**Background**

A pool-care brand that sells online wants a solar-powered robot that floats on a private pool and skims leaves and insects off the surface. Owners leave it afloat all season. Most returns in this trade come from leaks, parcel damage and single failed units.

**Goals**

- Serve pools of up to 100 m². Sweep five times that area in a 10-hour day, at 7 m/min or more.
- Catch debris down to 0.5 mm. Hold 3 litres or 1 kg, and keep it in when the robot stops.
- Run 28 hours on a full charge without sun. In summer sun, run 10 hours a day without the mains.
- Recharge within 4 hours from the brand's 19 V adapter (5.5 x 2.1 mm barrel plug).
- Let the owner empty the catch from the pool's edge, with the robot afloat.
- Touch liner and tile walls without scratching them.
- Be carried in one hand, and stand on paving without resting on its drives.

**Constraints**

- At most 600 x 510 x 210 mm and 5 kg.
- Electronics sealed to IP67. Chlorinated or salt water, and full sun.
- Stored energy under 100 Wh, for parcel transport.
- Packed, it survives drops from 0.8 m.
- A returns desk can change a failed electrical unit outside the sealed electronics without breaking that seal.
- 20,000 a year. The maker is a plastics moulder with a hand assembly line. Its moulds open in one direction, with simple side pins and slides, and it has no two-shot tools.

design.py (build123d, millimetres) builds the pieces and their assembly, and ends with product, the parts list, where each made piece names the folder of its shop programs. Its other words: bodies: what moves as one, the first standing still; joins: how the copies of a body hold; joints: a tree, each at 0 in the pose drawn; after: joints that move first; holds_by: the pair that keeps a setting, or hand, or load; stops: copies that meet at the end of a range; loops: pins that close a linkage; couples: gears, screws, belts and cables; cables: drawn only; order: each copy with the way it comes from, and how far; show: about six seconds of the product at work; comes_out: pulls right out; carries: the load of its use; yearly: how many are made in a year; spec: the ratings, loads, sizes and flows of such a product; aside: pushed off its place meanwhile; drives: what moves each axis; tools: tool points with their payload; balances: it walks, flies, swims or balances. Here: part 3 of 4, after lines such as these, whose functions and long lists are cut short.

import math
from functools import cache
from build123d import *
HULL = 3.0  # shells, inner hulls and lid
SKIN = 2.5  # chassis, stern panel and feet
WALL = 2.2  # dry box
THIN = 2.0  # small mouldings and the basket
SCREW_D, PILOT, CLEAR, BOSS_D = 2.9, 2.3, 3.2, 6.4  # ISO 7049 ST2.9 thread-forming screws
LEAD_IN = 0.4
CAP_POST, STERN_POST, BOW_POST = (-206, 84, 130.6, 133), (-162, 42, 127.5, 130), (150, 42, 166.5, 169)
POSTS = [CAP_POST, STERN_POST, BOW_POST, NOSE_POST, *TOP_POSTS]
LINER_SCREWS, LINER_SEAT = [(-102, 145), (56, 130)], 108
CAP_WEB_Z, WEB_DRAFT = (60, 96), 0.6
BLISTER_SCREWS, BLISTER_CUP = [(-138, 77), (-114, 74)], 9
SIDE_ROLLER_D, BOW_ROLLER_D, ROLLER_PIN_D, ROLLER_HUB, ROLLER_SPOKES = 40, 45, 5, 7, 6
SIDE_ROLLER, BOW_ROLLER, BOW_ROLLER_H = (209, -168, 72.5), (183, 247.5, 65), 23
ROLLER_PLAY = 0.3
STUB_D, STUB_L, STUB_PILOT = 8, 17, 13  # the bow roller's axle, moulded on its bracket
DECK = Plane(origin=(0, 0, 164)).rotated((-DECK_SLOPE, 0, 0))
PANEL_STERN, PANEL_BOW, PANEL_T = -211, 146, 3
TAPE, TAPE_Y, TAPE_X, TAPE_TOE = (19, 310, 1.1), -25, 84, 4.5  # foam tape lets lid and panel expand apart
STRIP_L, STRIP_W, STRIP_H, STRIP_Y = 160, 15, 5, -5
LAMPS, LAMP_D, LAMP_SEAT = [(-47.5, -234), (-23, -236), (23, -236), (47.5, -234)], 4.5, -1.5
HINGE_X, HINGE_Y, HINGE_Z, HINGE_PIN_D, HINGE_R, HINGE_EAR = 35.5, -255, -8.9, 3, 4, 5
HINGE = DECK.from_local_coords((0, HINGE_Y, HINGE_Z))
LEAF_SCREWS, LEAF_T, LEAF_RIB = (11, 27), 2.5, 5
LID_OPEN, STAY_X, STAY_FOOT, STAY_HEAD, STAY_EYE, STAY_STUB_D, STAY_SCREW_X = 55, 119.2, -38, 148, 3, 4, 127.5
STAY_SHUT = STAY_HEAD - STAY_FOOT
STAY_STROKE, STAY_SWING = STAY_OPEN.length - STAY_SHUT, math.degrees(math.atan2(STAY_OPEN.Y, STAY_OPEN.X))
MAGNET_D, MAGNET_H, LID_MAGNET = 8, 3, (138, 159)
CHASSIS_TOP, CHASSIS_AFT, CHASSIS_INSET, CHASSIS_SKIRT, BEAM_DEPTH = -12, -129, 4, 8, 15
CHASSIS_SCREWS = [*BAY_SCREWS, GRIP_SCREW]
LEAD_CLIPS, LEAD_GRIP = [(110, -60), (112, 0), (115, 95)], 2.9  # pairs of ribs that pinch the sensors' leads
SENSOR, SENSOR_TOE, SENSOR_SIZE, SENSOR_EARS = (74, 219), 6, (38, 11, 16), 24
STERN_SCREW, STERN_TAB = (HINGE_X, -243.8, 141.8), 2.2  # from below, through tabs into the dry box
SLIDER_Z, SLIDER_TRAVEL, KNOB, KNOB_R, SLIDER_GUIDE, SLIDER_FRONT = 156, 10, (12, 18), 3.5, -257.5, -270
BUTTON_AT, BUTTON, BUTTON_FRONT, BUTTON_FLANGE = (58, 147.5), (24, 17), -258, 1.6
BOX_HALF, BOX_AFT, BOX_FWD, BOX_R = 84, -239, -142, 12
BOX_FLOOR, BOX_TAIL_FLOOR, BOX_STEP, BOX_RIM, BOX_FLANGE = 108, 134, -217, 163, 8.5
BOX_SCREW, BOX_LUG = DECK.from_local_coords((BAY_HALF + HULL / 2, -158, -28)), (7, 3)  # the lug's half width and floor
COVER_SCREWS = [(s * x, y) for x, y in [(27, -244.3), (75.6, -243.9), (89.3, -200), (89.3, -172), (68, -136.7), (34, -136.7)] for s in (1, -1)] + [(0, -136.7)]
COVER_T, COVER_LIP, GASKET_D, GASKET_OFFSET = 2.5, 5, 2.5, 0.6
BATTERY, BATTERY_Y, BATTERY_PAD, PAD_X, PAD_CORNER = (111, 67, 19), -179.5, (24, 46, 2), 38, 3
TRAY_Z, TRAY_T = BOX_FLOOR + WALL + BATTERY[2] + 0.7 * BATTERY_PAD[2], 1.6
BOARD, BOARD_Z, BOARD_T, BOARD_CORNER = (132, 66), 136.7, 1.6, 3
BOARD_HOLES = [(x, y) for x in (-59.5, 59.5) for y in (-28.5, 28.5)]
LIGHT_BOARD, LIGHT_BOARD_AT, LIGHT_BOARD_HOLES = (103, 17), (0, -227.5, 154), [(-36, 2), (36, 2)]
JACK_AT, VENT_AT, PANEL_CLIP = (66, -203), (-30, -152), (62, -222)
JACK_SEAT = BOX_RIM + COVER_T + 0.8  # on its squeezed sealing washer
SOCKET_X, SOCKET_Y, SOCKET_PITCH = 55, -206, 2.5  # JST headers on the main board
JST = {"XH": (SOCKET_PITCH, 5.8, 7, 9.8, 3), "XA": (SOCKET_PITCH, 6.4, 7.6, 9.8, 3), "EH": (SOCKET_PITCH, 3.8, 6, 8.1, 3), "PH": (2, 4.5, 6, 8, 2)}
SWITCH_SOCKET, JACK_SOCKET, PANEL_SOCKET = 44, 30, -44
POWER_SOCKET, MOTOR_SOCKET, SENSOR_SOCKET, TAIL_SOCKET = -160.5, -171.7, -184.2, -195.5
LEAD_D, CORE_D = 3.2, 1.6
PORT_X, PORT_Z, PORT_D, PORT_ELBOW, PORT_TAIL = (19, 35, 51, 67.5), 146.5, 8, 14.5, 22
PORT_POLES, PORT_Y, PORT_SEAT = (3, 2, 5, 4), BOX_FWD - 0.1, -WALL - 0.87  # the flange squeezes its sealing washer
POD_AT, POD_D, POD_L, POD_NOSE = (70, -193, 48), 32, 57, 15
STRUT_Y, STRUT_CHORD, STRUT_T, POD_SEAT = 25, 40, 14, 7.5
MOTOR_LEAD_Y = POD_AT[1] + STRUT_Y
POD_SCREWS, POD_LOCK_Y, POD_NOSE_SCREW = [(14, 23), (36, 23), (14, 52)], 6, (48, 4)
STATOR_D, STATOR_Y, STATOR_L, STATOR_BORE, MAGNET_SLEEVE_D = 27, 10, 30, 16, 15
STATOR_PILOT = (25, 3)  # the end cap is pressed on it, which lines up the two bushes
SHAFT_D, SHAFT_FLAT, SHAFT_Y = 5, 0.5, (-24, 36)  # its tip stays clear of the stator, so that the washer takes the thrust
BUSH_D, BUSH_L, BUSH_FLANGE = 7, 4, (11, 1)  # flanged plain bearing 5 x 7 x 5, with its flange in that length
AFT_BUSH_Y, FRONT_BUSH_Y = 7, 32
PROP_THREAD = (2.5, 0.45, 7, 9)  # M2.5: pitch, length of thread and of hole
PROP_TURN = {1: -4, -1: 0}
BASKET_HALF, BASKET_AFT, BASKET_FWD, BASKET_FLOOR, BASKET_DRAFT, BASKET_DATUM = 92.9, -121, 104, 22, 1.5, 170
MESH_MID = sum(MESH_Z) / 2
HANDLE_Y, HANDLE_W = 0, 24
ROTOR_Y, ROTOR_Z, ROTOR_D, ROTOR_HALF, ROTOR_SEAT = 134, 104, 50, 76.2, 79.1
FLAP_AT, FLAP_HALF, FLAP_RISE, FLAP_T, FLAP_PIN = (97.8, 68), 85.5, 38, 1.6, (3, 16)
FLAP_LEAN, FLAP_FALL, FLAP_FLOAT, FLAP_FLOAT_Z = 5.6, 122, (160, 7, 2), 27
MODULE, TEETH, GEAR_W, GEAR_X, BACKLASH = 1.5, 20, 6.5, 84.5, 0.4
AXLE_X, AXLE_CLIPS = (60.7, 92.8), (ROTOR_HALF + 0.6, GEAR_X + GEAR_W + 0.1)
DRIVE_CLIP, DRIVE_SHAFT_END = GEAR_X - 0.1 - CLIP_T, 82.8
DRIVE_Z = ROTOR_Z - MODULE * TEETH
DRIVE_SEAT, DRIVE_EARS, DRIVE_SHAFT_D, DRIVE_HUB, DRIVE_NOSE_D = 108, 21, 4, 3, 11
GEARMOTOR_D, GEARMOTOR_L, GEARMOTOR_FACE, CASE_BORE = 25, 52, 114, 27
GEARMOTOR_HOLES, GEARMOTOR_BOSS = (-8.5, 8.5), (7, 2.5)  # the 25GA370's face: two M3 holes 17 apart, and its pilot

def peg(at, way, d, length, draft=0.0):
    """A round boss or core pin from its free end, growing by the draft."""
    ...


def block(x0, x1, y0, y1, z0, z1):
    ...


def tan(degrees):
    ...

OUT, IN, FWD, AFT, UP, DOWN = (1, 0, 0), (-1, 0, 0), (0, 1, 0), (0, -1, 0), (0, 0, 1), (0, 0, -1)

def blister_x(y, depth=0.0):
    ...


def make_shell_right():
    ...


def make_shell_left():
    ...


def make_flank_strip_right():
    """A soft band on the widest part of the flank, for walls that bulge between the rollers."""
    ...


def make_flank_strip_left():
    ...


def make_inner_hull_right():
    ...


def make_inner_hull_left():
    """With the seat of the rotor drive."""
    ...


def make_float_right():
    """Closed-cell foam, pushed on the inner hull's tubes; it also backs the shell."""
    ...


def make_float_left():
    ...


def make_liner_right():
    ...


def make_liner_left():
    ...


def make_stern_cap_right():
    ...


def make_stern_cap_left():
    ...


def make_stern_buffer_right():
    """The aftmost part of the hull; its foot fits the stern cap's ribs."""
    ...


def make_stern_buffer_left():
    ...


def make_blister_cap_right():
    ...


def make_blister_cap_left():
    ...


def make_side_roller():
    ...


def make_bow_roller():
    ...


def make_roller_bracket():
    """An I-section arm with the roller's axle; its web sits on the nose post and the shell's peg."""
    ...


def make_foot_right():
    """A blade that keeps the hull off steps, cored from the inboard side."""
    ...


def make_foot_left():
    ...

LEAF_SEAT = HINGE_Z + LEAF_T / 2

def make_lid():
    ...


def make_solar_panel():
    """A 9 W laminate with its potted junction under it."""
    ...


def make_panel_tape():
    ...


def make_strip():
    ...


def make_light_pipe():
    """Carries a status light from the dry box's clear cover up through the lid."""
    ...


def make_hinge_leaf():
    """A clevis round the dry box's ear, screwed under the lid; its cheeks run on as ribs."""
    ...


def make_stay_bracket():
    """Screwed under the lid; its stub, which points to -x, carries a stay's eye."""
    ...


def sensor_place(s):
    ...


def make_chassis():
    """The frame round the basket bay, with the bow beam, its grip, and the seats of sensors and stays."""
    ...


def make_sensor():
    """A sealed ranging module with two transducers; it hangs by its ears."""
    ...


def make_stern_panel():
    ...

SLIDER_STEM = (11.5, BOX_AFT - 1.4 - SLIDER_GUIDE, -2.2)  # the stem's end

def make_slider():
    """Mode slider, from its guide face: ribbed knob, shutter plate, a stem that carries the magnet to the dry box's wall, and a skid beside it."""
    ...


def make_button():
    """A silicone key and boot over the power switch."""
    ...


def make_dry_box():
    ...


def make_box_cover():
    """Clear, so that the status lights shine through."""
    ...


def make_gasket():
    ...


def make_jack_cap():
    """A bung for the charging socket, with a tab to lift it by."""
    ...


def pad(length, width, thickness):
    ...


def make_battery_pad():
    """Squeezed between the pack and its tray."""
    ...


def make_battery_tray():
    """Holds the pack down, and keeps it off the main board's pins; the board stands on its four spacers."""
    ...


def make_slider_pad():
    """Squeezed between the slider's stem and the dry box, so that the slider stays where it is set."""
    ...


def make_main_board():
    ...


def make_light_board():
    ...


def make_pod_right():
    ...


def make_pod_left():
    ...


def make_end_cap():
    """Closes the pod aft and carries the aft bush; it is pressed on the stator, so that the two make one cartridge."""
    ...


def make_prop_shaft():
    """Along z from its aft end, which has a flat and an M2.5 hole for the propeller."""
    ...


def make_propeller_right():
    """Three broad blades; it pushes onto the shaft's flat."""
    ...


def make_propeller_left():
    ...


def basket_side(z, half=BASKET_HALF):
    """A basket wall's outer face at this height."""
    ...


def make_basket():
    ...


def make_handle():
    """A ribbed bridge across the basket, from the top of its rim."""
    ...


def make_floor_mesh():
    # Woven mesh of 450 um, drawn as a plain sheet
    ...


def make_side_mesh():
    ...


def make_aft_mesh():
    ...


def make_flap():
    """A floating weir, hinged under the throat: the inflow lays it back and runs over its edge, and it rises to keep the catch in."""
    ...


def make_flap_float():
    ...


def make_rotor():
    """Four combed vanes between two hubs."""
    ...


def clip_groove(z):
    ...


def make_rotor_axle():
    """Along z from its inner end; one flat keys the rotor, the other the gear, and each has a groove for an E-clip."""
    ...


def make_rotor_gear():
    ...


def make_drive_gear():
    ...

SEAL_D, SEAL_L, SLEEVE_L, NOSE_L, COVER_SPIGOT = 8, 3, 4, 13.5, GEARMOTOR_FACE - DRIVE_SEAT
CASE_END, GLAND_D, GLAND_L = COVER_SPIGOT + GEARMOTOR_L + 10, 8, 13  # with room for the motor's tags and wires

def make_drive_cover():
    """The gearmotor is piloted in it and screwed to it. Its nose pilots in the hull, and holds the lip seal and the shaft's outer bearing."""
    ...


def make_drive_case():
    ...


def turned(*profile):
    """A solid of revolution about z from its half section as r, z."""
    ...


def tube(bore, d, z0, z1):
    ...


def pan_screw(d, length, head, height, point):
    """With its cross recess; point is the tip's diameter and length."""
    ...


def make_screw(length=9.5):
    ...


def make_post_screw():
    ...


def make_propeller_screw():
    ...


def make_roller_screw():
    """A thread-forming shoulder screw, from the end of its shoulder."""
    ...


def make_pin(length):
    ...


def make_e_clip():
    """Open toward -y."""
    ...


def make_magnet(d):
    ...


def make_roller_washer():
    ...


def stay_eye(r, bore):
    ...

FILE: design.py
STAY_NECK = STAY_SHUT - 12  # the rod's friction piston stops on it


def make_stay_sleeve():
    """Along y from its eye."""
    with BuildPart() as sleeve:
        add([stay_eye(3, HINGE_PIN_D + 0.2), block(-STAY_EYE / 2, STAY_EYE / 2, 2, 8, -1.8, 1.8), peg((0, 7, 0), FWD, 5, STAY_NECK - 1)])
        add([peg((0, 9, 0), FWD, 4, STAY_NECK - 9), peg((0, 9, 0), FWD, 3.06, STAY_SHUT)], mode=Mode.SUBTRACT)
    return sleeve.part


def make_stay_rod():
    """Drawn where it lies in its sleeve; its slit piston springs against the bore, and so brakes."""
    piston = STAY_NECK - STAY_STROKE
    with BuildPart() as rod:
        add([Pos(0, STAY_SHUT) * stay_eye(4, STAY_STUB_D + 0.2), peg((0, piston, 0), FWD, 2.96, STAY_SHUT - piston - 3), peg((0, piston, 0), AFT, 4.04, 18)])
    return rod.part


def make_thrust_washer():
    return tube(SHAFT_D + 0.2, 11, 0, 0.5)


def make_propeller_washer():
    return tube(2.7, 6, 0, 0.5)


def make_bush():
    """From the underside of its flange."""
    bore, r, (flange, t) = SHAFT_D / 2 + 0.05, BUSH_D / 2 + 0.02, BUSH_FLANGE
    return turned((bore, -BUSH_L), (r - 0.3, -BUSH_L), (r, 0.5 - BUSH_L), (r, 0), (flange / 2, 0), (flange / 2, t), (bore, t))


def make_stator():
    """Wound, then potted in resin; water fills its bore."""
    r, bore, seat = STATOR_D / 2, STATOR_BORE / 2, FRONT_BUSH_Y - STATOR_Y
    with BuildPart() as stator:
        pilot_r, pilot_l = STATOR_PILOT[0] / 2, STATOR_PILOT[1]
        add(turned((bore, 0), (pilot_r, 0), (pilot_r, pilot_l), (r, pilot_l), (r, STATOR_L - 0.5), (r - 0.5, STATOR_L), (0, STATOR_L),
                   (0, seat + BUSH_L + 1), (BUSH_D / 2, seat + BUSH_L + 1), (BUSH_D / 2, seat), (bore, seat)))
        add(peg((0, r - 2, STRUT_Y - STATOR_Y), FWD, STRUT_T - 2 * THIN - 0.3, 6))  # the lead's outlet keys it in the strut
    return stator.part


THRUST_WASHER_Y = FRONT_BUSH_Y - BUSH_FLANGE[1] - 0.6


def make_magnet_rotor():
    return tube(SHAFT_D - 0.02, MAGNET_SLEEVE_D, AFT_BUSH_Y + BUSH_FLANGE[1] + 0.5, THRUST_WASHER_Y - 0.05)


def make_gearmotor():
    """From its mounting face: spur gearbox, then the motor with its rear bearing and two solder tags."""
    r, bore, boss, boss_l = GEARMOTOR_D / 2, DRIVE_SHAFT_D / 2 + 0.03, GEARMOTOR_BOSS[0] / 2, GEARMOTOR_BOSS[1]
    with BuildPart() as motor:
        add(turned((bore, -boss_l), (boss, -boss_l), (boss, 0), (r, 0), (r, 21), (r - 0.3, 21), (r - 0.3, GEARMOTOR_L), (3.2, GEARMOTOR_L), (3.2, GEARMOTOR_L + 2), (0, GEARMOTOR_L + 2), (0, 8), (bore, 8)))
        add([block(x - 0.25, x + 0.25, -1, 1, GEARMOTOR_L, GEARMOTOR_L + 4) for x in (-9, 9)])
        add([peg((x, 0, 0), UP, 3, 5) for x in GEARMOTOR_HOLES], mode=Mode.SUBTRACT)
    return motor.part


def make_motor_screw():
    return pan_screw(3, 10, 5.6, 2.4, (2.3, 0.35))


def make_gearmotor_shaft():
    end, r = DRIVE_SHAFT_END - GEARMOTOR_FACE, DRIVE_SHAFT_D / 2
    with BuildPart() as shaft:
        add(turned((0, end), (r - 0.3, end), (r, end + 0.3), (r, 7.9), (0, 7.9)))
        add([block(-r, r, r - SHAFT_FLAT, r, end, GEAR_X + GEAR_W + DRIVE_HUB - GEARMOTOR_FACE), clip_groove(DRIVE_CLIP - 0.05 - GEARMOTOR_FACE)], mode=Mode.SUBTRACT)
    return shaft.part


def make_lip_seal():
    """Its lip grips the shaft."""
    r, lip = SEAL_D / 2 + 0.12, DRIVE_SHAFT_D / 2 - 0.15
    return turned((lip + 0.4, 0), (lip, 0.6), (lip + 0.4, 1.2), (lip + 0.6, SEAL_L), (r, SEAL_L), (r, 0), (r - 0.7, 0), (r - 0.7, SEAL_L - 0.8), (lip + 1.1, SEAL_L - 0.8), (lip + 1, 0))


def make_drive_bush():
    return tube(DRIVE_SHAFT_D + 0.06, SEAL_D + 0.06, 0, SLEEVE_L)


def make_o_ring():
    with BuildPart() as o_ring:
        Torus(12.75, 0.75)
    return o_ring.part


def make_gland():
    """From the face that bears on its sealing washer; the dome nut squeezes a rubber insert on to the lead."""
    with BuildPart() as gland:
        add(turned((LEAD_D / 2, -6), (GLAND_D / 2, -6), (GLAND_D / 2, 0), (5.2, 0), (5.2, GLAND_L - 2.5), (3.5, GLAND_L), (LEAD_D / 2, GLAND_L)))
        add([make_nut(GLAND_D, 11, 2.5), Pos(0, 0, 4) * make_nut(GLAND_D, 11, 5)])
    return gland.part


def make_port():
    """From the wall's outer face; it is put through from inside, and is potted behind its contacts."""
    r, seat = PORT_D / 2, PORT_SEAT
    return turned((0, -8), (r, -8), (r, seat - 1.6), (5.5, seat - 1.6), (5.5, seat), (r, seat), (r, 8.6), (r - LEAD_IN, 9), (2.9, 9), (2.9, 3), (0, 3))


def make_lead_plug():
    """Moulded on its lead, which leaves toward +x; drawn where it sits on its port."""
    with BuildPart() as plug:
        add(turned((PORT_D / 2, 3), (5, 3), (5, 10), (4.4, 10), (4.4, PORT_ELBOW + 3.4), (3.4, PORT_ELBOW + 4.4), (0, PORT_ELBOW + 4.4), (0, 3.5), (2.85, 3.5), (2.85, 9), (PORT_D / 2, 9)))
        add(peg((PORT_TAIL, 0, PORT_ELBOW), IN, 5.4, PORT_TAIL, 3))
    return plug.part


def make_battery():
    with BuildPart() as pack:
        Box(*BATTERY)
        fillet(pack.edges().filter_by(Axis.X), 8)
    return pack.part


def make_power_switch():
    with BuildPart() as switch:
        add(turned((0, -14), (4.75, -14), (4.75, -WALL - 0.95), (3.5, -WALL - 0.95), (3.5, 3), (2, 3), (2, 8), (0, 8)))
        add([block(x - 1, x + 1, -0.3, 0.3, -19, -14) for x in (-2, 2)])
    return switch.part


def make_jack():
    """For a 5.5 x 2.1 barrel plug."""
    return turned((0, -13), (3.25, -13), (3.25, -8), (4, -8), (4, 0), (5.5, 0), (5.5, 2), (2.85, 2), (2.85, -7), (1, -7), (1, 1), (0, 1))


def make_switch_seal():
    return tube(7, 10, 0, 1)


def make_m8_seal():
    return tube(8, 11, 0, 1)


def make_nut(d, flats, height):
    with BuildPart() as nut:
        with BuildSketch():
            RegularPolygon(flats / 2, 6, major_radius=False)
            Circle(d / 2, mode=Mode.SUBTRACT)
        extrude(amount=height)
    return nut.part


def make_vent():
    return tube(0, 10, 0, 0.3)


def make_desiccant():
    return pad(24, 12, 6)


def make_tail_light():
    """A potted module; its LEDs shine aft."""
    return pad(12, 20, 5)


def make_header(series, poles):
    """JST, upright."""
    pitch, width, height, _, _ = JST[series]
    half, side = pitch * (poles + 1) / 2, width / 2
    with BuildPart() as header:
        add(block(-half, half, -side, side, 0, height))
        add([block(0.8 - half, half - 0.8, 0.8 - side, side - 0.8, 2, height), block(-0.8, 0.8, -width, 0, 3, height)], mode=Mode.SUBTRACT)
    return header.part


def make_plug(series, poles):
    """Drawn where it sits in its header; the rib is its key."""
    pitch, width, height, top, _ = JST[series]
    half, side, collar = pitch * (poles + 1) / 2 - 0.78, width / 2 - 0.8, height + 1
    with BuildPart() as plug:
        add([block(-half, half, -side, side, 2, top), block(-0.7, 0.7, -width / 2, 0, 3.2, collar), block(-half - 0.7, half + 0.7, -side, side + 0.7, collar, top)])
    return plug.part


# ================================================================ where the copies stand; of a pair, the first is to starboard
SIDES = (1, -1)
ON_DECK = DECK.location


def facing(at, way, x_dir=None):
    """A place whose z points this way: out of a screw's head, or along a shaft."""
    return Plane(origin=at, x_dir=x_dir, z_dir=way).location


def across(s):
    return (s, 0, 0)


def pod_point(s, x=0.0, y=0.0, z=0.0):
    return (s * (POD_AT[0] + x), POD_AT[1] + y, POD_AT[2] + z)


def on_pod(s, y, way=FWD):
    return facing(pod_point(s, y=y), way, IN)


def on_drive(z):
    return facing((-DRIVE_SEAT - z, ROTOR_Y, DRIVE_Z), IN, AFT)


def on_rotor(s, x):
    return facing((s * x, ROTOR_Y, ROTOR_Z), across(s), (0, s, 0))


def roller_point(s, at, rise=0.0):
    return (s * at[0], at[1], at[2] + rise)


def on_port(s, x, z=0.0):
    """Its x is the way that the plug's lead leaves: down, or outboard on the outermost."""
    return facing((s * x, PORT_Y + z, PORT_Z), FWD, across(s) if x == PORT_X[-1] else DOWN)


def ports(poles):
    return [on_port(s, x) for x, count in zip(PORT_X, PORT_POLES) for s in SIDES if count == poles]


def on_stay(s, y=STAY_FOOT, x=STAY_X):
    return ON_DECK * Pos(s * x, y, HINGE_Z)


BOARD_TOP, COVER_TOP, BATTERY_Z = BOARD_Z + BOARD_T, BOX_RIM + COVER_T, BOX_FLOOR + WALL + BATTERY[2] / 2
SLIDER_AT = Vector(-SLIDER_TRAVEL / 2, SLIDER_GUIDE, SLIDER_Z)
ON_FLAP = Pos(0, *FLAP_AT) * Rot(-FLAP_LEAN, 0, 0)
GLAND_SEAT = CASE_END + THIN + 0.8  # on its squeezed sealing washer
TAIL_LIGHT = (CAP_POST[3] + 19 * tan(WEB_DRAFT), CAP_POST[0] - 25, CAP_POST[1] - 6)
# Each kind of lead has a plug of its own series or pole count, so that only leads with the same pin-out can change places
PLUGS = {"Two-pole": ("XH", 2), "Three-pole": ("XH", 3), "Four-pole": ("XH", 4), "Eight-pole": ("XH", 8), "Tail": ("PH", 2), "Rotor": ("EH", 2), "Switch": ("XA", 2), "Battery": ("XA", 3)}

# Their headers on the main board, as x, y and turn
SOCKETS = {
    "Two-pole": [(x, SOCKET_Y, 0) for x in (JACK_SOCKET, PANEL_SOCKET)],  # the charger's two inputs
    "Three-pole": [(s * SOCKET_X, MOTOR_SOCKET, 90) for s in SIDES],  # thrusters
    "Four-pole": [(s * SOCKET_X, SENSOR_SOCKET, 90) for s in SIDES],  # sensors
    "Eight-pole": [(0, SOCKET_Y, 0)],  # light board
    "Tail": [(s * SOCKET_X, TAIL_SOCKET, 90) for s in SIDES],
    "Rotor": [(-SOCKET_X, POWER_SOCKET, 90)],
    "Switch": [(SWITCH_SOCKET, SOCKET_Y, 0)],
    "Battery": [(SOCKET_X, POWER_SOCKET, 90)],
}
LIGHT_SOCKET = (-14, LIGHT_BOARD_AT[1] + 3, LIGHT_BOARD_AT[2])


def sockets(kind):
    places = [Pos(x, y, BOARD_TOP) * Rot(0, 0, turn) for x, y, turn in SOCKETS[kind]]
    return places + [facing(LIGHT_SOCKET, DOWN, OUT)] * (kind == "Eight-pole")


if __name__ == "__main__":
    screw, long_screw, tray_screw, through_screw = (make_screw(length) for length in (9.5, 13, 16, 25))
    foot_right, foot_left, bush, magnet, e_clip = make_foot_right(), make_foot_left(), make_bush(), make_magnet(MAGNET_D), make_e_clip()
    post_screw, pin, port, lead_plug, m8_seal, m8_nut = make_post_screw(), make_pin(12), make_port(), make_lead_plug(), make_m8_seal(), make_nut(8, 11, 2.5)
    assembly = Compound(children=[
        Pos() * make_dry_box(),  # Dry box-1
        Pos() * make_inner_hull_right(),  # Inner hull right-1
        Pos() * make_inner_hull_left(),  # Inner hull left-1
        Pos() * make_shell_right(),  # Shell right-1
        Pos() * make_shell_left(),  # Shell left-1
        Pos() * make_float_right(),  # Float right-1
        Pos() * make_float_left(),  # Float left-1
        Pos() * make_liner_right(),  # Liner right-1
        Pos() * make_liner_left(),  # Liner left-1
        Pos() * make_stern_cap_right(),  # Stern cap right-1
        Pos() * make_stern_cap_left(),  # Stern cap left-1
        Pos() * make_flank_strip_right(),  # Flank strip right-1
        Pos() * make_flank_strip_left(),  # Flank strip left-1
        Pos() * make_stern_buffer_right(),  # Stern buffer right-1
        Pos() * make_stern_buffer_left(),  # Stern buffer left-1
        *[facing(roller_point(s, TAIL_LIGHT), (s, tan(WEB_DRAFT), 0), UP) * make_tail_light() for s in SIDES],  # Tail light
        Pos() * make_blister_cap_right(),  # Blister cap right-1
        Pos() * make_blister_cap_left(),  # Blister cap left-1
        *[Pos(roller_point(s, SIDE_ROLLER)) * make_side_roller() for s in SIDES],  # Side roller
        *[Pos(roller_point(s, BOW_ROLLER)) * make_bow_roller() for s in SIDES],  # Bow roller
        *[Pos(roller_point(s, BOW_ROLLER, -ROLLER_PLAY)) * make_roller_bracket() for s in SIDES],  # Roller bracket
        *[facing(roller_point(s, SIDE_ROLLER, ROLLER_HUB + ROLLER_PLAY), DOWN) * make_roller_screw() for s in SIDES],  # Roller screw
        *[Pos(roller_point(s, BOW_ROLLER, STUB_L - ROLLER_PLAY)) * make_roller_washer() for s in SIDES],  # Roller washer
        *[Pos(roller_point(s, BOW_ROLLER, STUB_L - ROLLER_PLAY + 0.8)) * post_screw for s in SIDES],  # Stub screw
        Pos(STERN_POST[3], STERN_POST[0]) * foot_right,  # Foot right-1
        Pos(-STERN_POST[3], STERN_POST[0]) * foot_left,  # Foot left-1
        Pos(-BOW_POST[3], BOW_POST[0]) * Rot(0, 0, 180) * foot_right,  # Foot right-2
        Pos(BOW_POST[3], BOW_POST[0]) * Rot(0, 0, 180) * foot_left,  # Foot left-2
        *[facing((s * (x - HULL), y, z), across(-s)) * post_screw for s in SIDES for y, z, x, _ in POSTS],  # Post screw
        *[facing((s * (LINER_SEAT + THIN), y, z), across(s)) * screw for s in SIDES for y, z in LINER_SCREWS],  # Liner screw
        *[facing((s * blister_x(y, SKIN - BLISTER_CUP), y, z), across(-s)) * screw for s in SIDES for y, z in BLISTER_SCREWS],  # Blister screw
        *[facing(roller_point(s, tuple(BOX_SCREW + DECK.z_dir * BOX_LUG[1])), DECK.z_dir) * post_screw for s in SIDES],  # Box screw
        ON_DECK * make_chassis(),  # Chassis-1
        *[ON_DECK * Pos(s * x, y, CHASSIS_TOP) * screw for s in SIDES for x, y in CHASSIS_SCREWS],  # Chassis screw
        *[ON_DECK * sensor_place(s) * make_sensor() for s in SIDES],  # Sensor
        *[ON_DECK * sensor_place(s) * facing((x, 0, -8.5), DOWN) * screw for s in SIDES for x in (-SENSOR_EARS, SENSOR_EARS)],  # Sensor screw
        *[ON_DECK * Pos(s * LID_MAGNET[0], LID_MAGNET[1], z) * magnet for z in (CHASSIS_TOP - MAGNET_H, CHASSIS_TOP) for s in SIDES],  # Magnet
        ON_DECK * make_lid(),  # Lid-1
        ON_DECK * make_solar_panel(),  # Solar panel-1
        *[ON_DECK * Pos(k * TAPE_X, TAPE_Y, -PANEL_T - TAPE[2]) * Rot(0, 0, -k * TAPE_TOE) * make_panel_tape() for k in (1, 0, -1)],  # Panel tape
        ON_DECK * Pos(0, STRIP_Y) * make_strip(),  # Strip-1
        *[ON_DECK * Pos(x, y, LAMP_SEAT) * make_light_pipe() for x, y in LAMPS],  # Light pipe
        *[ON_DECK * Pos(s * HINGE_X, HINGE_Y, HINGE_Z) * make_hinge_leaf() for s in SIDES],  # Hinge leaf
        *[ON_DECK * facing((s * HINGE_X, HINGE_Y + y, LEAF_SEAT - LEAF_T), DOWN) * screw for s in SIDES for y in LEAF_SCREWS],  # Leaf screw
        *[facing((s * (HINGE_X - 6), HINGE.Y, HINGE.Z), across(s)) * pin for s in SIDES],  # Hinge pin
        *[on_stay(s) * make_stay_sleeve() for s in SIDES],  # Stay sleeve
        *[on_stay(s) * make_stay_rod() for s in SIDES],  # Stay rod
        *[on_stay(s) * facing((-8 * s, 0, 0), across(s)) * pin for s in SIDES],  # Stay pin
        *[on_stay(s, STAY_HEAD, STAY_SCREW_X) * Rot(0, 0, 90 - 90 * s) * make_stay_bracket() for s in SIDES],  # Stay bracket
        *[on_stay(s, STAY_HEAD, STAY_SCREW_X) * facing((0, 0, -LEAF_T), DOWN) * screw for s in SIDES],  # Stay screw
        Pos() * make_stern_panel(),  # Stern panel-1
        *[facing(roller_point(s, STERN_SCREW, -STERN_TAB), DOWN) * screw for s in SIDES],  # Stern screw
        Pos(SLIDER_AT) * make_slider(),  # Slider-1
        facing(SLIDER_AT + SLIDER_STEM, AFT) * make_magnet(6),  # Slider magnet-1
        facing(SLIDER_AT + SLIDER_STEM, FWD) * make_slider_pad(),  # Slider pad-1
        Pos() * make_button(),  # Button-1
        facing((BUTTON_AT[0], BOX_AFT, BUTTON_AT[1]), AFT, OUT) * make_power_switch(),  # Power switch-1
        facing((BUTTON_AT[0], BOX_AFT + 0.1, BUTTON_AT[1]), AFT, OUT) * make_nut(7, 10, 2),  # Switch nut-1
        facing((BUTTON_AT[0], BOX_AFT + WALL + 0.05, BUTTON_AT[1]), FWD) * make_switch_seal(),  # Switch seal-1
        Pos(0, 0, BOX_RIM) * make_box_cover(),  # Box cover-1
        Pos(0, 0, BOX_RIM - 0.3 * GASKET_D) * make_gasket(),  # Gasket-1
        *[Pos(x, y, COVER_TOP) * screw for x, y in COVER_SCREWS],  # Cover screw
        Pos(*JACK_AT, JACK_SEAT) * make_jack(),  # Jack-1
        Pos(*JACK_AT, COVER_TOP) * m8_seal,  # Jack seal-1
        Pos(*JACK_AT, BOX_RIM - 4) * make_nut(8, 13, 4),  # Jack nut-1
        Pos(*JACK_AT, JACK_SEAT + 2) * make_jack_cap(),  # Jack cap-1
        Pos(*VENT_AT, COVER_TOP) * make_vent(),  # Vent-1
        Pos(-60, LIGHT_BOARD_AT[1], BOX_TAIL_FLOOR + WALL) * make_desiccant(),  # Desiccant-1
        *[place * port for place in ports(2)],  # Two-pole port
        *[place * port for place in ports(3)],  # Three-pole port
        *[place * port for place in ports(4)],  # Four-pole port
        *[place * port for place in ports(5)],  # Five-pole port
        *[on_port(s, x, PORT_SEAT) * m8_seal for x in PORT_X for s in SIDES],  # Port seal
        *[on_port(s, x) * m8_nut for x in PORT_X for s in SIDES],  # Port nut
        *[place * lead_plug for place in ports(2)],  # Two-pole lead plug
        *[place * lead_plug for place in ports(3)],  # Three-pole lead plug
        *[place * lead_plug for place in ports(4)],  # Four-pole lead plug
        *[place * lead_plug for place in ports(5)],  # Five-pole lead plug
        Pos(0, BATTERY_Y, BATTERY_Z) * make_battery(),  # Battery-1
        *[Pos(s * PAD_X, BATTERY_Y, BATTERY_Z + BATTERY[2] / 2) * make_battery_pad() for s in SIDES],  # Battery pad
        Pos(0, BATTERY_Y, TRAY_Z) * make_battery_tray(),  # Battery tray-1
        Pos(0, BATTERY_Y, BOARD_Z) * make_main_board(),  # Main board-1
        Pos(LIGHT_BOARD_AT) * make_light_board(),  # Light board-1
        *[Pos(x, BATTERY_Y + y, BOARD_TOP) * tray_screw for x, y in BOARD_HOLES],  # Tray screw
        *[Pos(LIGHT_BOARD_AT) * Pos(x, y, BOARD_T) * screw for x, y in LIGHT_BOARD_HOLES],  # Board screw
        *[place * make_header(*PLUGS["Two-pole"]) for place in sockets("Two-pole")],  # Two-pole header
        *[place * make_header(*PLUGS["Three-pole"]) for place in sockets("Three-pole")],  # Three-pole header
        *[place * make_header(*PLUGS["Four-pole"]) for place in sockets("Four-pole")],  # Four-pole header
        *[place * make_header(*PLUGS["Eight-pole"]) for place in sockets("Eight-pole")],  # Eight-pole header
        *[place * make_header(*PLUGS["Tail"]) for place in sockets("Tail")],  # Tail header
        *[place * make_header(*PLUGS["Rotor"]) for place in sockets("Rotor")],  # Rotor header
        *[place * make_header(*PLUGS["Switch"]) for place in sockets("Switch")],  # Switch header
        *[place * make_header(*PLUGS["Battery"]) for place in sockets("Battery")],  # Battery header
        *[place * make_plug(*PLUGS["Two-pole"]) for place in sockets("Two-pole")],  # Two-pole plug
        *[place * make_plug(*PLUGS["Three-pole"]) for place in sockets("Three-pole")],  # Three-pole plug
        *[place * make_plug(*PLUGS["Four-pole"]) for place in sockets("Four-pole")],  # Four-pole plug
        *[place * make_plug(*PLUGS["Eight-pole"]) for place in sockets("Eight-pole")],  # Eight-pole plug
        *[place * make_plug(*PLUGS["Tail"]) for place in sockets("Tail")],  # Tail plug
        *[place * make_plug(*PLUGS["Rotor"]) for place in sockets("Rotor")],  # Rotor plug
        *[place * make_plug(*PLUGS["Switch"]) for place in sockets("Switch")],  # Switch plug
        *[place * make_plug(*PLUGS["Battery"]) for place in sockets("Battery")],  # Battery plug
        *[Pos(pod_point(s)) * make_pod_right() for s in SIDES],  # Pod right
        *[Pos(pod_point(s)) * make_pod_left() for s in SIDES],  # Pod left
        *[Pos(pod_point(s)) * make_end_cap() for s in SIDES],  # End cap
        *[facing(pod_point(s, -POD_SEAT, y, z), across(-s)) * through_screw for s in SIDES for y, z in POD_SCREWS],  # Pod screw
        *[facing(pod_point(s, k * (POD_D / 2 + 0.6), POD_LOCK_Y), across(s * k)) * screw for s in SIDES for k in SIDES],  # Lock screw
        *[facing(pod_point(s, -s * POD_NOSE_SCREW[1], POD_NOSE_SCREW[0]), IN) * long_screw for s in SIDES],  # Nose screw
        *[on_pod(s, STATOR_Y) * make_stator() for s in SIDES],  # Stator
        *[on_pod(s, 0) * make_magnet_rotor() for s in SIDES],  # Magnet rotor
        *[on_pod(s, y, way) * bush for s in SIDES for y, way in ((AFT_BUSH_Y, FWD), (FRONT_BUSH_Y, AFT))],  # Bush
        *[on_pod(s, THRUST_WASHER_Y) * make_thrust_washer() for s in SIDES],  # Thrust washer
        *[on_pod(s, SHAFT_Y[0]) * Rot(0, 0, PROP_TURN[s]) * make_prop_shaft() for s in SIDES],  # Prop shaft
        Pos(pod_point(1)) * Rot(0, PROP_TURN[1], 0) * make_propeller_right(),  # Propeller right-1
        Pos(pod_point(-1)) * Rot(0, PROP_TURN[-1], 0) * make_propeller_left(),  # Propeller left-1
        *[on_pod(s, SHAFT_Y[0] - 2, AFT) * make_propeller_washer() for s in SIDES],  # Propeller washer
        *[on_pod(s, SHAFT_Y[0] - 2.5, AFT) * make_propeller_screw() for s in SIDES],  # Propeller screw
        on_drive(0) * make_drive_cover(),  # Drive cover-1
        on_drive(0) * make_drive_case(),  # Drive case-1
        on_drive(-NOSE_L) * make_drive_bush(),  # Drive bush-1
        on_drive(SLEEVE_L - NOSE_L) * make_lip_seal(),  # Lip seal-1
        on_drive(SKIN + 1.9) * make_o_ring(),  # O-ring-1
        on_drive(COVER_SPIGOT) * make_gearmotor(),  # Gearmotor-1
        on_drive(COVER_SPIGOT) * make_gearmotor_shaft(),  # Gearmotor shaft-1
        *[on_drive(0) * facing((x, 0, 0), DOWN) * make_motor_screw() for x in GEARMOTOR_HOLES],  # Motor screw
        on_drive(GLAND_SEAT) * make_gland(),  # Gland-1
        on_drive(CASE_END + THIN) * m8_seal,  # Gland seal-1
        on_drive(CASE_END - 2.5) * m8_nut,  # Gland nut-1
        *[on_drive(2 * SKIN) * Pos(s * DRIVE_EARS, 0) * long_screw for s in SIDES],  # Drive screw
        on_drive(GEAR_X - DRIVE_SEAT) * make_drive_gear(),  # Drive gear-1
        Pos() * make_basket(),  # Basket-1
        ON_DECK * Pos(0, HANDLE_Y, CHASSIS_TOP + THIN) * make_handle(),  # Handle-1
        Pos(0, -10, BASKET_FLOOR + THIN) * make_floor_mesh(),  # Floor mesh-1
        *[facing((s * (basket_side(MESH_MID) - THIN), -12, MESH_MID), (-s, 0, tan(BASKET_DRAFT)), FWD) * make_side_mesh() for s in SIDES],  # Side mesh
        facing((0, THIN - basket_side(MESH_MID, -BASKET_AFT), MESH_MID), (0, 1, tan(BASKET_DRAFT)), OUT) * make_aft_mesh(),  # Aft mesh-1
        ON_FLAP * make_flap(),  # Flap-1
        ON_FLAP * facing((0, -FLAP_T / 2, FLAP_FLOAT_Z), AFT, OUT) * make_flap_float(),  # Flap float-1
        *[facing((s * (basket_side(FLAP_AT[1]) - 0.1), *FLAP_AT), across(-s)) * make_pin(FLAP_PIN[1]) for s in SIDES],  # Flap pin
        Pos(0, ROTOR_Y, ROTOR_Z) * make_rotor(),  # Rotor-1
        *[facing((s * ROTOR_SEAT, ROTOR_Y, ROTOR_Z), across(-s)) * bush for s in SIDES],  # Bush
        *[on_rotor(s, AXLE_X[0]) * make_rotor_axle() for s in SIDES],  # Rotor axle
        on_rotor(-1, GEAR_X) * make_rotor_gear(),  # Rotor gear-1
        *[on_rotor(s, x) * e_clip for s, x in ((1, AXLE_CLIPS[0]), (-1, AXLE_CLIPS[0]), (-1, AXLE_CLIPS[1]))],  # E-clip
        on_drive(DRIVE_CLIP - DRIVE_SEAT) * Rot(0, 0, 90) * e_clip,  # E-clip-4
    ])


# ================================================================ product
def made(material, finish, *names):
    return {name: {"folder": name.lower().replace(" ", "_"), "material": material, "finish": finish} for name in names}


def bought(what, material, finish, grams, **more):
    return {"bought": what, "material": material, "finish": finish, "grams": grams, **more}


def standard(what, *names, finish="stainless steel"):
    return {name: {"bought": what, "finish": finish} for name in names}


def thread(male, d, pitch, z0, z1, x=0):
    return {"male": male, "d": d, "pitch": pitch, "from": [x, 0, z0], "to": [x, 0, z1]}


def each(name, first, last=None):
    """Copies 1 to first of a piece, or first to last."""
    return [f"{name}-{k}" for k in (range(first, last + 1) if last else range(1, first + 1))]


def put(names, way=None, travel=None):
    step = {"put": [names] if isinstance(names, str) else names}
    return {**step, "from": list(way), "travel": travel} if way else step


def group(name, way, travel, *steps):
    """Built aside, then put on."""
    return [{"group": name, "steps": list(steps)}, put("@" + name, way, travel)]


def lead(d, *points, finish="black rubber"):
    """A cable through points, each with its direction, and its body where that isn't the hull."""
    return {"d": d, "finish": finish, "through": [[body[0] if body else "hull", list(at), list(way)] for at, way, *body in points]}


def wires(finishes, apart, *points, d=CORE_D):
    """Single cores side by side, a header's pitch apart in this direction."""
    shifts = [Vector(apart) * SOCKET_PITCH * (k - (len(finishes) - 1) / 2) for k in range(len(finishes))]
    return [lead(d, *[(Vector(at) + shift, way) for at, way in points], finish=finish) for shift, finish in zip(shifts, finishes)]


HANDS = [(1, 1, "right", "starboard"), (-1, 2, "left", "port")]  # side, copy, hand, name
OFF_DECK, UNDER_DECK = tuple(DECK.z_dir), tuple(-DECK.z_dir)
PLUG_TOP, LOOP_Z, THIN_CORE_D, PIGTAIL_PITCH = BOARD_TOP + 9.8, 158, 1.2, 1.4
PORT_KINDS = {2: "Two-pole", 3: "Three-pole", 4: "Four-pole", 5: "Five-pole"}
STAY = f"telescopic friction lid stay, {STAY_SHUT} to {STAY_SHUT + STAY_STROKE:.0f} mm, brakes with 10 N, A4"
GEARMOTOR = "DC gear motor 25GA370, 12 V 2 W, 100:1, 60 rpm, ordered with a long grooved 4 mm stainless D-shaft"
CORES = ("red rubber", "black rubber", "white rubber", "grey rubber")
RED, PAIR = CORES[0], CORES[:2]
LID = ["Lid-1", "Solar panel-1", *each("Panel tape", 3), "Strip-1", *each("Light pipe", 4), *each("Hinge leaf", 2), *each("Hinge pin", 2), *each("Leaf screw", 4), *each("Magnet", 3, 4),
       *each("Stay bracket", 2), *each("Stay screw", 2)]
BLACK, SMOKE = "#1b1b1d plastic", "#404043 plastic"


def to_port(s, x):
    """Up into the plug on a port."""
    return (s * x, PORT_Y + PORT_ELBOW, PORT_Z - PORT_TAIL), UP


def under_chassis(x, y):
    return DECK.from_local_coords((x, y, CHASSIS_TOP - SKIN - LEAD_D / 2 - 0.1))


def thruster_lead(s):
    """Up the strut, and forward under the dry box."""
    x, z = s * POD_AT[0], BOX_FLOOR - 3
    return lead(LEAD_D, (pod_point(s, 0, STRUT_Y, STATOR_D / 2 + 4), UP), ((x, MOTOR_LEAD_Y, z - 11), UP), ((x, MOTOR_LEAD_Y + 11, z), FWD), ((x, -146, z), FWD),
                ((x - 12 * s, -134, z), across(-s)), ((s * 36, -131, z + 1), across(-s)), to_port(s, PORT_X[0]))


def sensor_lead(s):
    """Through the inner hull's two notches, and between them in the chassis' clips."""
    back = (ON_DECK * sensor_place(s) * Pos(s * (SENSOR_SIZE[0] / 2 - 0.6), 0, -14)).position
    clips = [(under_chassis(s * x, y), tuple(-DECK.y_dir)) for x, y in reversed(LEAD_CLIPS)]
    return lead(LEAD_D, (back, across(s)), ((s * 116, 209, 113), (s, -0.4, 0)), ((s * 133, 192, 120), (0.3 * s, -1, 0.6)), ((s * 133, 167, 130), (-0.3 * s, -1, 0.1)),
                ((s * 122, 135, 134), (-0.3 * s, -1, 0.15)), *clips, ((s * 108, -85, 154.5), AFT), ((s * 105, -114, 151), (-0.2 * s, -1, -0.3)), ((s * 96, PORT_Y + PORT_ELBOW, PORT_Z), across(-s)),
                ((s * (PORT_X[3] + PORT_TAIL), PORT_Y + PORT_ELBOW, PORT_Z), across(-s)))


def tail_lead(s):
    """Over the float, and in through the inner hull's window."""
    x, y, z = TAIL_LIGHT
    return lead(LEAD_D, ((s * (x + 2.5), y + 10, z + 3), (0, 1, 0.6)), ((s * 135.5, -212, 102), (-0.1 * s, 0.7, 1)), ((s * 124, -197, 118), (-s, 1, 0.4)), ((s * 105, -168, 119), FWD),
                ((s * 105, -150, 119), FWD), ((s * 94, -139, 119), across(-s)), ((s * 50, -135, 111), across(-s)), to_port(s, PORT_X[1]))


def pigtail(s, x, kind, socket, *points, header=FWD):
    """The cores from a port's back to its plug on the main board. They lie side by side, and fan out along the header at its pitch; header points from the red core's pin to the others."""
    series, poles = PLUGS[kind]
    pitch, _, _, top, _ = JST[series]
    route, last, apart = [], Vector(AFT), Vector(OUT)
    for at, way in (((s * x, PORT_Y - 8, PORT_Z), AFT), *points):
        ahead = Vector(way).normalized()
        apart, last = apart - (last + ahead) * apart.dot(ahead) / (1 + last.dot(ahead)), ahead
        route.append((Vector(at), way, apart * PIGTAIL_PITCH))
    sense = math.copysign(1, apart.dot(Vector(header)))
    route.append((Vector(*socket, BOARD_TOP + top), DOWN, Vector(header) * sense * pitch))
    return [lead(THIN_CORE_D, *[(at + step * sense * (k - (poles - 1) / 2), way) for at, way, step in route], finish=finish) for k, finish in enumerate(CORES[:poles])]


def pigtails(s):
    thruster, tail, _, sensor = PORT_X
    return [*pigtail(s, thruster, "Three-pole", (s * SOCKET_X, MOTOR_SOCKET), ((s * 25, -164, 151), (s, -1, 0.5)), ((s * (SOCKET_X - 7), MOTOR_SOCKET, 155), across(s))),
            *pigtail(s, tail, "Tail", (s * SOCKET_X, TAIL_SOCKET), ((s * tail, -178, 149), AFT), ((s * (SOCKET_X - 7), TAIL_SOCKET, 155), across(s))),
            *pigtail(s, sensor, "Four-pole", (s * SOCKET_X, SENSOR_SOCKET), ((s * 70, -172, 149), (0, -1, 0.3)), ((s * (SOCKET_X + 7), SENSOR_SOCKET, 155), across(-s)))]


def thruster_steps(s, k, hand):
    first = 2 * k - 1
    return [
        *group(f"pod {hand}", across(-s), 60, put(f"Pod right-{k}"),
               *group(f"motor {hand}", IN, 30, put(f"Stator-{k}"), put(f"Bush-{first + 1}", AFT, 35), put(f"Thrust washer-{k}", AFT, 30),
                      *group(f"shaft {hand}", AFT, 45, put(f"Prop shaft-{k}"), put(f"Magnet rotor-{k}", FWD, 35)),
                      *group(f"end cap {hand}", AFT, 45, put(f"End cap-{k}"), put(f"Bush-{first}", FWD, 12))),
               put(f"Pod left-{k}", IN, 30), put(f"Nose screw-{k}", IN, 25), put(f"Lock screw-{first}", across(s), 12), put(f"Lock screw-{first + 1}", across(-s), 12)),
        put(each("Pod screw", 3 * k - 2, 3 * k), across(-s), 35),
        put(f"Propeller {hand}-1", AFT, 25), put(f"Propeller washer-{k}", AFT, 12), put(f"Propeller screw-{k}", AFT, 20),
    ]


def drive_steps():
    return [
        *group("rotor drive", IN, 60, put("Drive cover-1"), put("Lip seal-1", OUT, 15), put("Drive bush-1", OUT, 10), put("O-ring-1", IN, 12),
               put(["Gearmotor-1", "Gearmotor shaft-1"], IN, 45), put(each("Motor screw", 2), OUT, 30),
               *group("drive case", IN, 70, put("Drive case-1"), put("Gland seal-1", IN, 10), put("Gland-1", IN, 15), put("Gland nut-1", OUT, 75))),
        put(each("Drive screw", 2), IN, 20), put("Drive gear-1", OUT, 15), put("E-clip-4", FWD, 12),
    ]


def pontoon_steps(s, k, hand):
    """Each pontoon is closed on the bench, lying on its inner hull, and gets its thruster; then it is pushed on to the dry box."""
    out, first = across(s), 2 * k - 1
    return [
        *group(f"pontoon {hand}", out, 60, put(f"Inner hull {hand}-1"), *(drive_steps() if s < 0 else []),
               *group(f"float {hand}", out, 130, put(f"Float {hand}-1"), *group(f"stern cap {hand}", AFT, 70, put(f"Stern cap {hand}-1"), put(f"Tail light-{k}", FWD, 50), put(f"Stern buffer {hand}-1", AFT, 20))),
               put(f"Liner {hand}-1", out, 90), put(each("Liner screw", first, first + 1), out, 90),
               put(f"Foot {hand}-1", out, 80), put(f"Foot {'left' if s > 0 else 'right'}-2", out, 60),
               *group(f"bow roller {hand}", out, 60, put(f"Roller bracket-{k}"), put(f"Bow roller-{k}", UP, 25), put(f"Roller washer-{k}", UP, 15), put(f"Stub screw-{k}", UP, 25)),
               *group(f"shell {hand}", out, 150, put(f"Shell {hand}-1"), put(f"Flank strip {hand}-1", out, 20),
                      *group(f"blister {hand}", out, 50, put(f"Blister cap {hand}-1"), put(f"Side roller-{k}", DOWN, 30), put(f"Roller screw-{k}", DOWN, 30)),
                      put(each("Blister screw", first, first + 1), across(-s), 30)),
               put(each("Post screw", len(POSTS) * (k - 1) + 1, len(POSTS) * k), across(-s), 110), *thruster_steps(s, k, hand)),
        put(f"Box screw-{k}", OFF_DECK, 45),
    ]


product = {
    "name": "Solar pool surface skimmer",
    "yearly": 20000,
    "pieces": {
        **made("ASA", "#828284 paint", "Shell right", "Shell left"),
        **made("ASA", "#c6c6c8 paint", "Lid"),
        **made("ASA", BLACK, "Inner hull right", "Inner hull left", "Liner right", "Liner left", "Chassis", "Stern panel", "Slider", "Dry box", "Battery tray", "Drive cover", "Drive case"),
        **made("PC", SMOKE, "Stern cap right", "Stern cap left", "Blister cap right", "Blister cap left"),
        **made("PC", "white plastic", "Strip"),
        **made("PC", "clear", "Box cover", "Light pipe"),
        **made("foam", "#d8d8d0 foam", "Float right", "Float left"),  # closed-cell, cross-linked EVA, which takes up no water
        **made("PP", "#3c3c3e plastic", "Foot right", "Foot left"),
        **made("PP", BLACK, "Basket", "Handle", "Flap", "Rotor"),
        **made("PP", "#9a9a9a plastic", "Floor mesh", "Side mesh", "Aft mesh"),  # cut from open woven mesh, which the water passes
        **made("PP-GF30", BLACK, "Pod right", "Pod left", "End cap", "Propeller right", "Propeller left", "Roller bracket", "Hinge leaf", "Stay bracket"),
        **made("acetal (POM)", BLACK, "Side roller", "Bow roller"),
        **made("acetal (POM)", "white plastic", "Rotor gear", "Drive gear"),
        **made("silicone", "#f0383c rubber", "Button"),
        **made("foam", "#828284 foam", "Flank strip right", "Flank strip left", "Stern buffer right", "Stern buffer left"),  # free of carbon black, so that they leave no marks
        **made("silicone", "black rubber", "Gasket", "Jack cap"),
        **made("foam", "black foam", "Battery pad", "Slider pad", "Flap float"),
        **made("stainless steel 316", "stainless steel", "Prop shaft", "Rotor axle"),
        **made("FR4", "green board", "Main board", "Light board"),
        # All screws, washers and clips are A4 stainless, the black ones oxidised
        **standard("TAPPING 2.9x9.5", "Liner screw", "Blister screw", "Chassis screw", "Sensor screw", "Leaf screw", "Stay screw", "Stern screw", "Cover screw", "Board screw"),
        **standard("TAPPING 2.9x13", "Drive screw"),
        **standard("TAPPING 2.9x16", "Tray screw"),
        **standard("TAPPING 2.9x13", "Nose screw", finish="blackened steel"),
        **standard("TAPPING 2.9x9.5", "Lock screw", finish="blackened steel"),
        **standard("TAPPING 2.9x25", "Pod screw", finish="blackened steel"),
        **standard("TAPPING 3.5x13", "Post screw", "Box screw", "Stub screw"),
        "Roller washer": bought("wide washer ISO 7093 3.5, A4", "stainless steel 316", "stainless steel", 0.5),
        "Motor screw": bought("sealing pan head screw M3 x 10, A4, with an O-ring under its head and a locking patch", "stainless steel 316", "stainless steel", 0.8, threads=[thread(True, 3, 0.5, 0, -10)]),
        "Propeller screw": bought("pan head screw ISO 7045 M2.5 x 8, A4, with a nylon locking patch", "stainless steel 316", "blackened steel", 0.5,
                                  threads=[thread(True, *PROP_THREAD[:2], 0, -8)]),
        "Propeller washer": bought("plain washer ISO 7089 2.5, A4, of the same steel and black oxide as its screw", "stainless steel 316", "blackened steel", 0.1),
        # The pins' raised grooves, which bite into the plastic, are drawn plain
        **{name: bought("grooved pin ISO 8741 3 x 12, A4, knurled at one end", "stainless steel 316", "stainless steel", 0.7) for name in ("Hinge pin", "Stay pin")},
        "Flap pin": bought("grooved pin ISO 8741 3 x 16, A4, knurled at one end", "stainless steel 316", "stainless steel", 0.9),
        **standard("DIN6799 3.2", "E-clip"),
        # The magnets are N42, coated in epoxy against the pool water
        **standard("MAGNET 8x3", "Magnet", finish="black paint"),
        **standard("MAGNET 6x3", "Slider magnet", finish="black paint"),
        **standard("ORING 24x1.5", "O-ring", finish="black rubber"),
        **standard("JACK 5.5x2.1", "Jack", finish="nickel"),
        **standard("ISO4035 M8x1", "Jack nut", finish="nickel"),
        "Roller screw": bought("thread-forming shoulder screw 5 x 7.6, ST2.9, A4", "stainless steel 316", "stainless steel", 3, threads=[thread(True, SCREW_D, -1.1, 0, -7)]),
        # A bought unit's material is only that of its outside, and it is drawn as one solid
        "Power switch": bought("sealed latching push switch 30 V 3 A, IP67, M7 bush", "PA6", BLACK, 4, threads=[thread(True, 7, 0.75, 3, -2)]),
        "Switch nut": bought("panel nut M7 x 0.75", "brass C360", "nickel", 0.7, threads=[thread(False, 7, 0.75, 0, 2)]),
        "Solar panel": bought("solar panel 18 V 9 W, PET laminate on glass-epoxy", "FR4", "#6a6a6a plastic", 410),
        "Battery": bought("lithium-ion pack 3S2P 18650, 11.1 V 5000 mAh, with protection board and thermistor", "PVC", "#2458b0 plastic", 300),
        "Stator": bought("wet-rotor brushless motor 12 V 10 W, potted", "PBT-GF30", BLACK, 52),
        "Magnet rotor": bought("wet-rotor brushless motor 12 V 10 W, potted", "stainless steel 316", "stainless steel", 20),
        "Gearmotor": bought(GEARMOTOR, "mild steel S235", "zinc steel", 88, threads=[thread(False, 3, 0.5, 0, 5, x) for x in GEARMOTOR_HOLES]),

        "Gearmotor shaft": bought(GEARMOTOR, "stainless steel 316", "stainless steel", 4),
        "Bush": bought("flanged polymer plain bearing 5 x 7 x 5", "acetal (POM)", "#d8d2b0 plastic", 0.3),
        "Thrust washer": bought("PTFE thrust washer 5 x 11 x 0.5", "PTFE", "white plastic", 0.1),
        "Stay sleeve": bought(STAY, "stainless steel 316", "stainless steel", 11),
        "Stay rod": bought(STAY, "stainless steel 316", "stainless steel", 10),
        "Panel tape": bought("double-sided acrylic foam tape 19 x 1.1, 310 long", "foam", "black foam", 5),
        "Drive bush": bought("polymer plain bearing 4 x 8 x 4, PPS, for use under water", "PPS-GF40", "#30302c plastic", 0.3),
        "Lip seal": bought("shaft lip seal 4 x 8 x 3, FKM", "rubber FKM", "black rubber", 0.2),
        "Switch seal": bought("flat sealing washer 7 x 10 x 1, EPDM", "rubber EPDM", "black rubber", 0.1),
        **{name: bought("flat sealing washer 8 x 11 x 1, EPDM", "rubber EPDM", "black rubber", 0.1) for name in ("Jack seal", "Port seal", "Gland seal")},
        **{name: bought("panel nut M8 x 1, PA", "PA6-GF30", BLACK, 0.3, threads=[thread(False, 8, 1, 0, 2.5)]) for name in ("Port nut", "Gland nut")},
        "Gland": bought("cable gland M8 x 1 for 2 to 4 mm, IP68, with strain relief", "PA6", BLACK, 2, threads=[thread(True, GLAND_D, 1, 0, -6)]),
        **{f"{word} port": bought(f"M8 panel connector, {poles} poles, 3 A, IP68, potted, with flying leads", "PA6-GF30", BLACK, 2, threads=[thread(True, PORT_D, 1, -2, 9)]) for poles, word in PORT_KINDS.items()},
        # A lead plug's coupling nut, which turns on it, is drawn as one with it
        **{f"{word} lead plug": bought(f"M8 angled connector plug, {poles} poles, 3 A, IP68, moulded on its lead", "PA6-GF30", BLACK, 3, threads=[thread(False, PORT_D, 1, 3, 9)]) for poles, word in PORT_KINDS.items()},
        "Sensor": bought("ultrasonic distance sensor 3.3 V 15 mA, IP68", "ABS", BLACK, 12),
        "Tail light": bought("potted red LED module 12 V 20 mA, IP68", "PC", "#701010 plastic", 2),
        "Vent": bought("vent membrane 10 mm on a self-adhesive PET ring", "PET", "white plastic", 0.1),
        "Desiccant": bought("self-adhesive silica gel sachet 2 g", "card", "white plastic", 2),
        **{f"{kind} {half}": bought(f"JST {series} connector {half}, {poles} poles, {JST[series][-1]} A", "PA6", "white plastic", 0.15 * poles) for half in ("header", "plug") for kind, (series, poles) in PLUGS.items()},
    },
    "bodies": {
        "hull": ["Dry box-1"],
        "lid": LID,
        **{f"{side} {part.lower()}": [f"{part}-{k}"] for _, k, _, side in HANDS for part in ("Stay sleeve", "Stay rod")},
        "slider": ["Slider-1", "Slider magnet-1", "Slider pad-1"],
        **{f"{side} propeller": [f"Propeller {hand}-1", *[f"{name}-{k}" for name in ("Prop shaft", "Magnet rotor", "Propeller washer", "Propeller screw")]] for _, k, hand, side in HANDS},
        **{f"{side} {place.lower()}": [f"{place}-{k}"] for _, k, _, side in HANDS for place in ("Side roller", "Bow roller")},
        "rotor drive": ["Gearmotor shaft-1", "Drive gear-1", "E-clip-4"],
        "basket": ["Basket-1", "Handle-1", "Floor mesh-1", *each("Side mesh", 2), "Aft mesh-1", *each("Flap pin", 2), *each("Bush", 5, 6)],
        "rotor": ["Rotor-1", *each("Rotor axle", 2), "Rotor gear-1", *each("E-clip", 3)],
        "flap": ["Flap-1", "Flap float-1"],
        "jack cap": ["Jack cap-1"],
    },
    "joins": [
        *[join for _, k, hand, _ in HANDS for join in (
            [f"Tail light-{k}", f"Stern cap {hand}-1", "glue"],
            [f"Flank strip {hand}-1", f"Shell {hand}-1", "glue"], [f"Stern buffer {hand}-1", f"Stern cap {hand}-1", "glue"],
            *[[name, f"Inner hull {hand}-1", "press"] for name in (f"Float {hand}-1", f"Stern cap {hand}-1", f"Foot {hand}-1", f"Foot {HANDS[2 - k][2]}-2", f"Roller bracket-{k}")],
            [f"Magnet-{k}", "Chassis-1", "glue"], [f"Magnet-{k + 2}", "Lid-1", "glue"], [f"Hinge pin-{k}", f"Hinge leaf-{k}", "press"], [f"Stay pin-{k}", "Chassis-1", "press"],
            [f"Magnet rotor-{k}", f"Prop shaft-{k}", "press"], [f"End cap-{k}", f"Stator-{k}", "press"],
            [f"Bush-{2 * k - 1}", f"End cap-{k}", "press"], [f"Bush-{2 * k}", f"Stator-{k}", "press"], [f"Bush-{k + 4}", "Basket-1", "press"],
            [f"Side mesh-{k}", "Basket-1", "weld"], [f"Flap pin-{k}", "Basket-1", "press"], [f"Rotor axle-{k}", "Rotor-1", "press"])],
        *[[tape, face, "glue"] for tape in each("Panel tape", 3) for face in ("Lid-1", "Solar panel-1")],
        # The strip's hollow is filled with neutral-cure silicone, an elastic bond that lets strip and panel expand apart; its rim only rests on the panel
        ["Strip-1", "Solar panel-1", "glue"], *[[pipe, "Lid-1", "glue"] for pipe in each("Light pipe", 4)],
        ["Slider magnet-1", "Slider-1", "glue"], ["Slider pad-1", "Slider-1", "glue"],
        ["Vent-1", "Box cover-1", "glue"], ["Desiccant-1", "Dry box-1", "glue"],
        *[[name, "Battery-1", "glue"] for name in each("Battery pad", 2)],
        *[[header, "Main board-1", "solder"] for kind in PLUGS for header in each(f"{kind} header", len(SOCKETS[kind]))],
        ["Eight-pole header-2", "Light board-1", "solder"],
        # The plugs hold by their friction locks or latches, and are pulled by hand
        *[[f"{kind} plug-{k + 1}", f"{kind} header-{k + 1}", "press"] for kind in PLUGS for k in range(len(sockets(kind)))],
        ["Lip seal-1", "Drive cover-1", "press"], ["Drive bush-1", "Drive cover-1", "press"], ["Flap float-1", "Flap-1", "press"],
        *[[clip, shaft, "snap"] for clip, shaft in zip(each("E-clip", 4), ("Rotor axle-1", "Rotor axle-2", "Rotor axle-2", "Gearmotor shaft-1"))],
        ["Handle-1", "Basket-1", "weld"], ["Floor mesh-1", "Basket-1", "weld"], ["Aft mesh-1", "Basket-1", "weld"],
    ],
    "joints": [
        *[{"name": f"{side} propeller", "type": "hinge", "on": "hull", "moves": f"{side} propeller", "at": pod_point(s), "axis": FWD} for s, _, _, side in HANDS],
        {"name": "rotor drive", "type": "hinge", "on": "hull", "moves": "rotor drive", "at": [-GEAR_X, ROTOR_Y, DRIVE_Z], "axis": OUT},
        *[{"name": f"{side} {place}", "type": "hinge", "on": "hull", "moves": f"{side} {place}", "at": roller_point(s, at), "axis": UP}
          for s, _, _, side in HANDS for place, at in (("side roller", SIDE_ROLLER), ("bow roller", BOW_ROLLER))],
        {"name": "lid", "type": "hinge", "on": "hull", "moves": "lid", "at": HINGE, "axis": OUT, "range": [0, LID_OPEN], "holds_by": ["Stay sleeve-1", "Stay rod-1"]},
        *[joint for s, k, _, side in HANDS for joint in (
            {"name": f"{side} stay", "type": "hinge", "on": "hull", "moves": f"{side} stay sleeve", "at": on_stay(s).position, "axis": OUT, "range": [0, math.ceil(STAY_SWING)]},
            {"name": f"{side} stay rod", "type": "slide", "on": f"{side} stay sleeve", "moves": f"{side} stay rod", "at": on_stay(s).position, "axis": DECK.y_dir, "range": [0, math.ceil(10 * STAY_STROKE) / 10],
             "holds_by": [f"Stay sleeve-{k}", f"Stay rod-{k}"]})],
        # The basket hangs by its rim under the lid's studs; a hand only lifts it out
        {"name": "basket", "type": "slide", "on": "hull", "moves": "basket", "at": [0, HANDLE_Y, BASKET_DATUM], "axis": UP, "range": [0, 160], "after": {"lid": LID_OPEN}, "comes_out": True, "holds_by": "hand"},
        {"name": "rotor", "type": "hinge", "on": "basket", "moves": "rotor", "at": [0, ROTOR_Y, ROTOR_Z], "axis": OUT},
        {"name": "flap", "type": "hinge", "on": "basket", "moves": "flap", "at": [0, *FLAP_AT], "axis": OUT, "range": [0, FLAP_FALL], "holds_by": "load"},
        {"name": "mode slider", "type": "slide", "on": "hull", "moves": "slider", "at": SLIDER_AT, "axis": OUT, "range": [0, SLIDER_TRAVEL], "holds_by": ["Slider pad-1", "Dry box-1"]},
        {"name": "jack cap", "type": "slide", "on": "hull", "moves": "jack cap", "at": [*JACK_AT, JACK_SEAT], "axis": UP, "range": [0, 10], "after": {"lid": LID_OPEN}, "comes_out": True,
         "holds_by": ["Jack cap-1", "Jack-1"]},
    ],
    "stops": [
        {"joint": "lid", "at": 0, "between": ["Magnet-3", "Magnet-1"]}, {"joint": "lid", "at": LID_OPEN, "between": ["Stay rod-1", "Stay sleeve-1"]},
        {"joint": "flap", "at": 0, "between": ["Flap-1", "Basket-1"]}, {"joint": "flap", "at": FLAP_FALL, "between": ["Flap-1", "Basket-1"]},
        {"joint": "basket", "at": 0, "between": ["Basket-1", "Chassis-1"]},
        *[{"joint": "mode slider", "at": at, "between": ["Slider-1", "Stern panel-1"]} for at in (0, SLIDER_TRAVEL)],
    ],
    "loops": [{"between": [f"{side} stay rod", "lid"], "at": on_stay(s, STAY_HEAD).position, "axis": OUT} for s, _, _, side in HANDS],
    "couples": [{"follows": "rotor", "drive": "rotor drive", "ratio": -1, "between": ["Rotor gear-1", "Drive gear-1"]}],
    "drives": [
        *[{"joint": f"{side} propeller", "by": [f"Stator-{k}", f"Magnet rotor-{k}"], "rated": 0.02, "peak": 0.05, "speed": 5200, "brake": False} for _, k, _, side in HANDS],
        # The rotor's peak is what its driver's current limit allows, so that a stick or a finger stalls it
        {"joint": "rotor drive", "by": ["Gearmotor-1", "Gearmotor shaft-1"], "rated": 0.12, "peak": 0.16, "speed": 360, "brake": False},
    ],
    "tools": [{"on": "Basket-1", "at": [0, -10, BASKET_FLOOR + 30], "payload_kg": 1}],
    "balances": True,  # it floats, level, with the waterline near z = 100
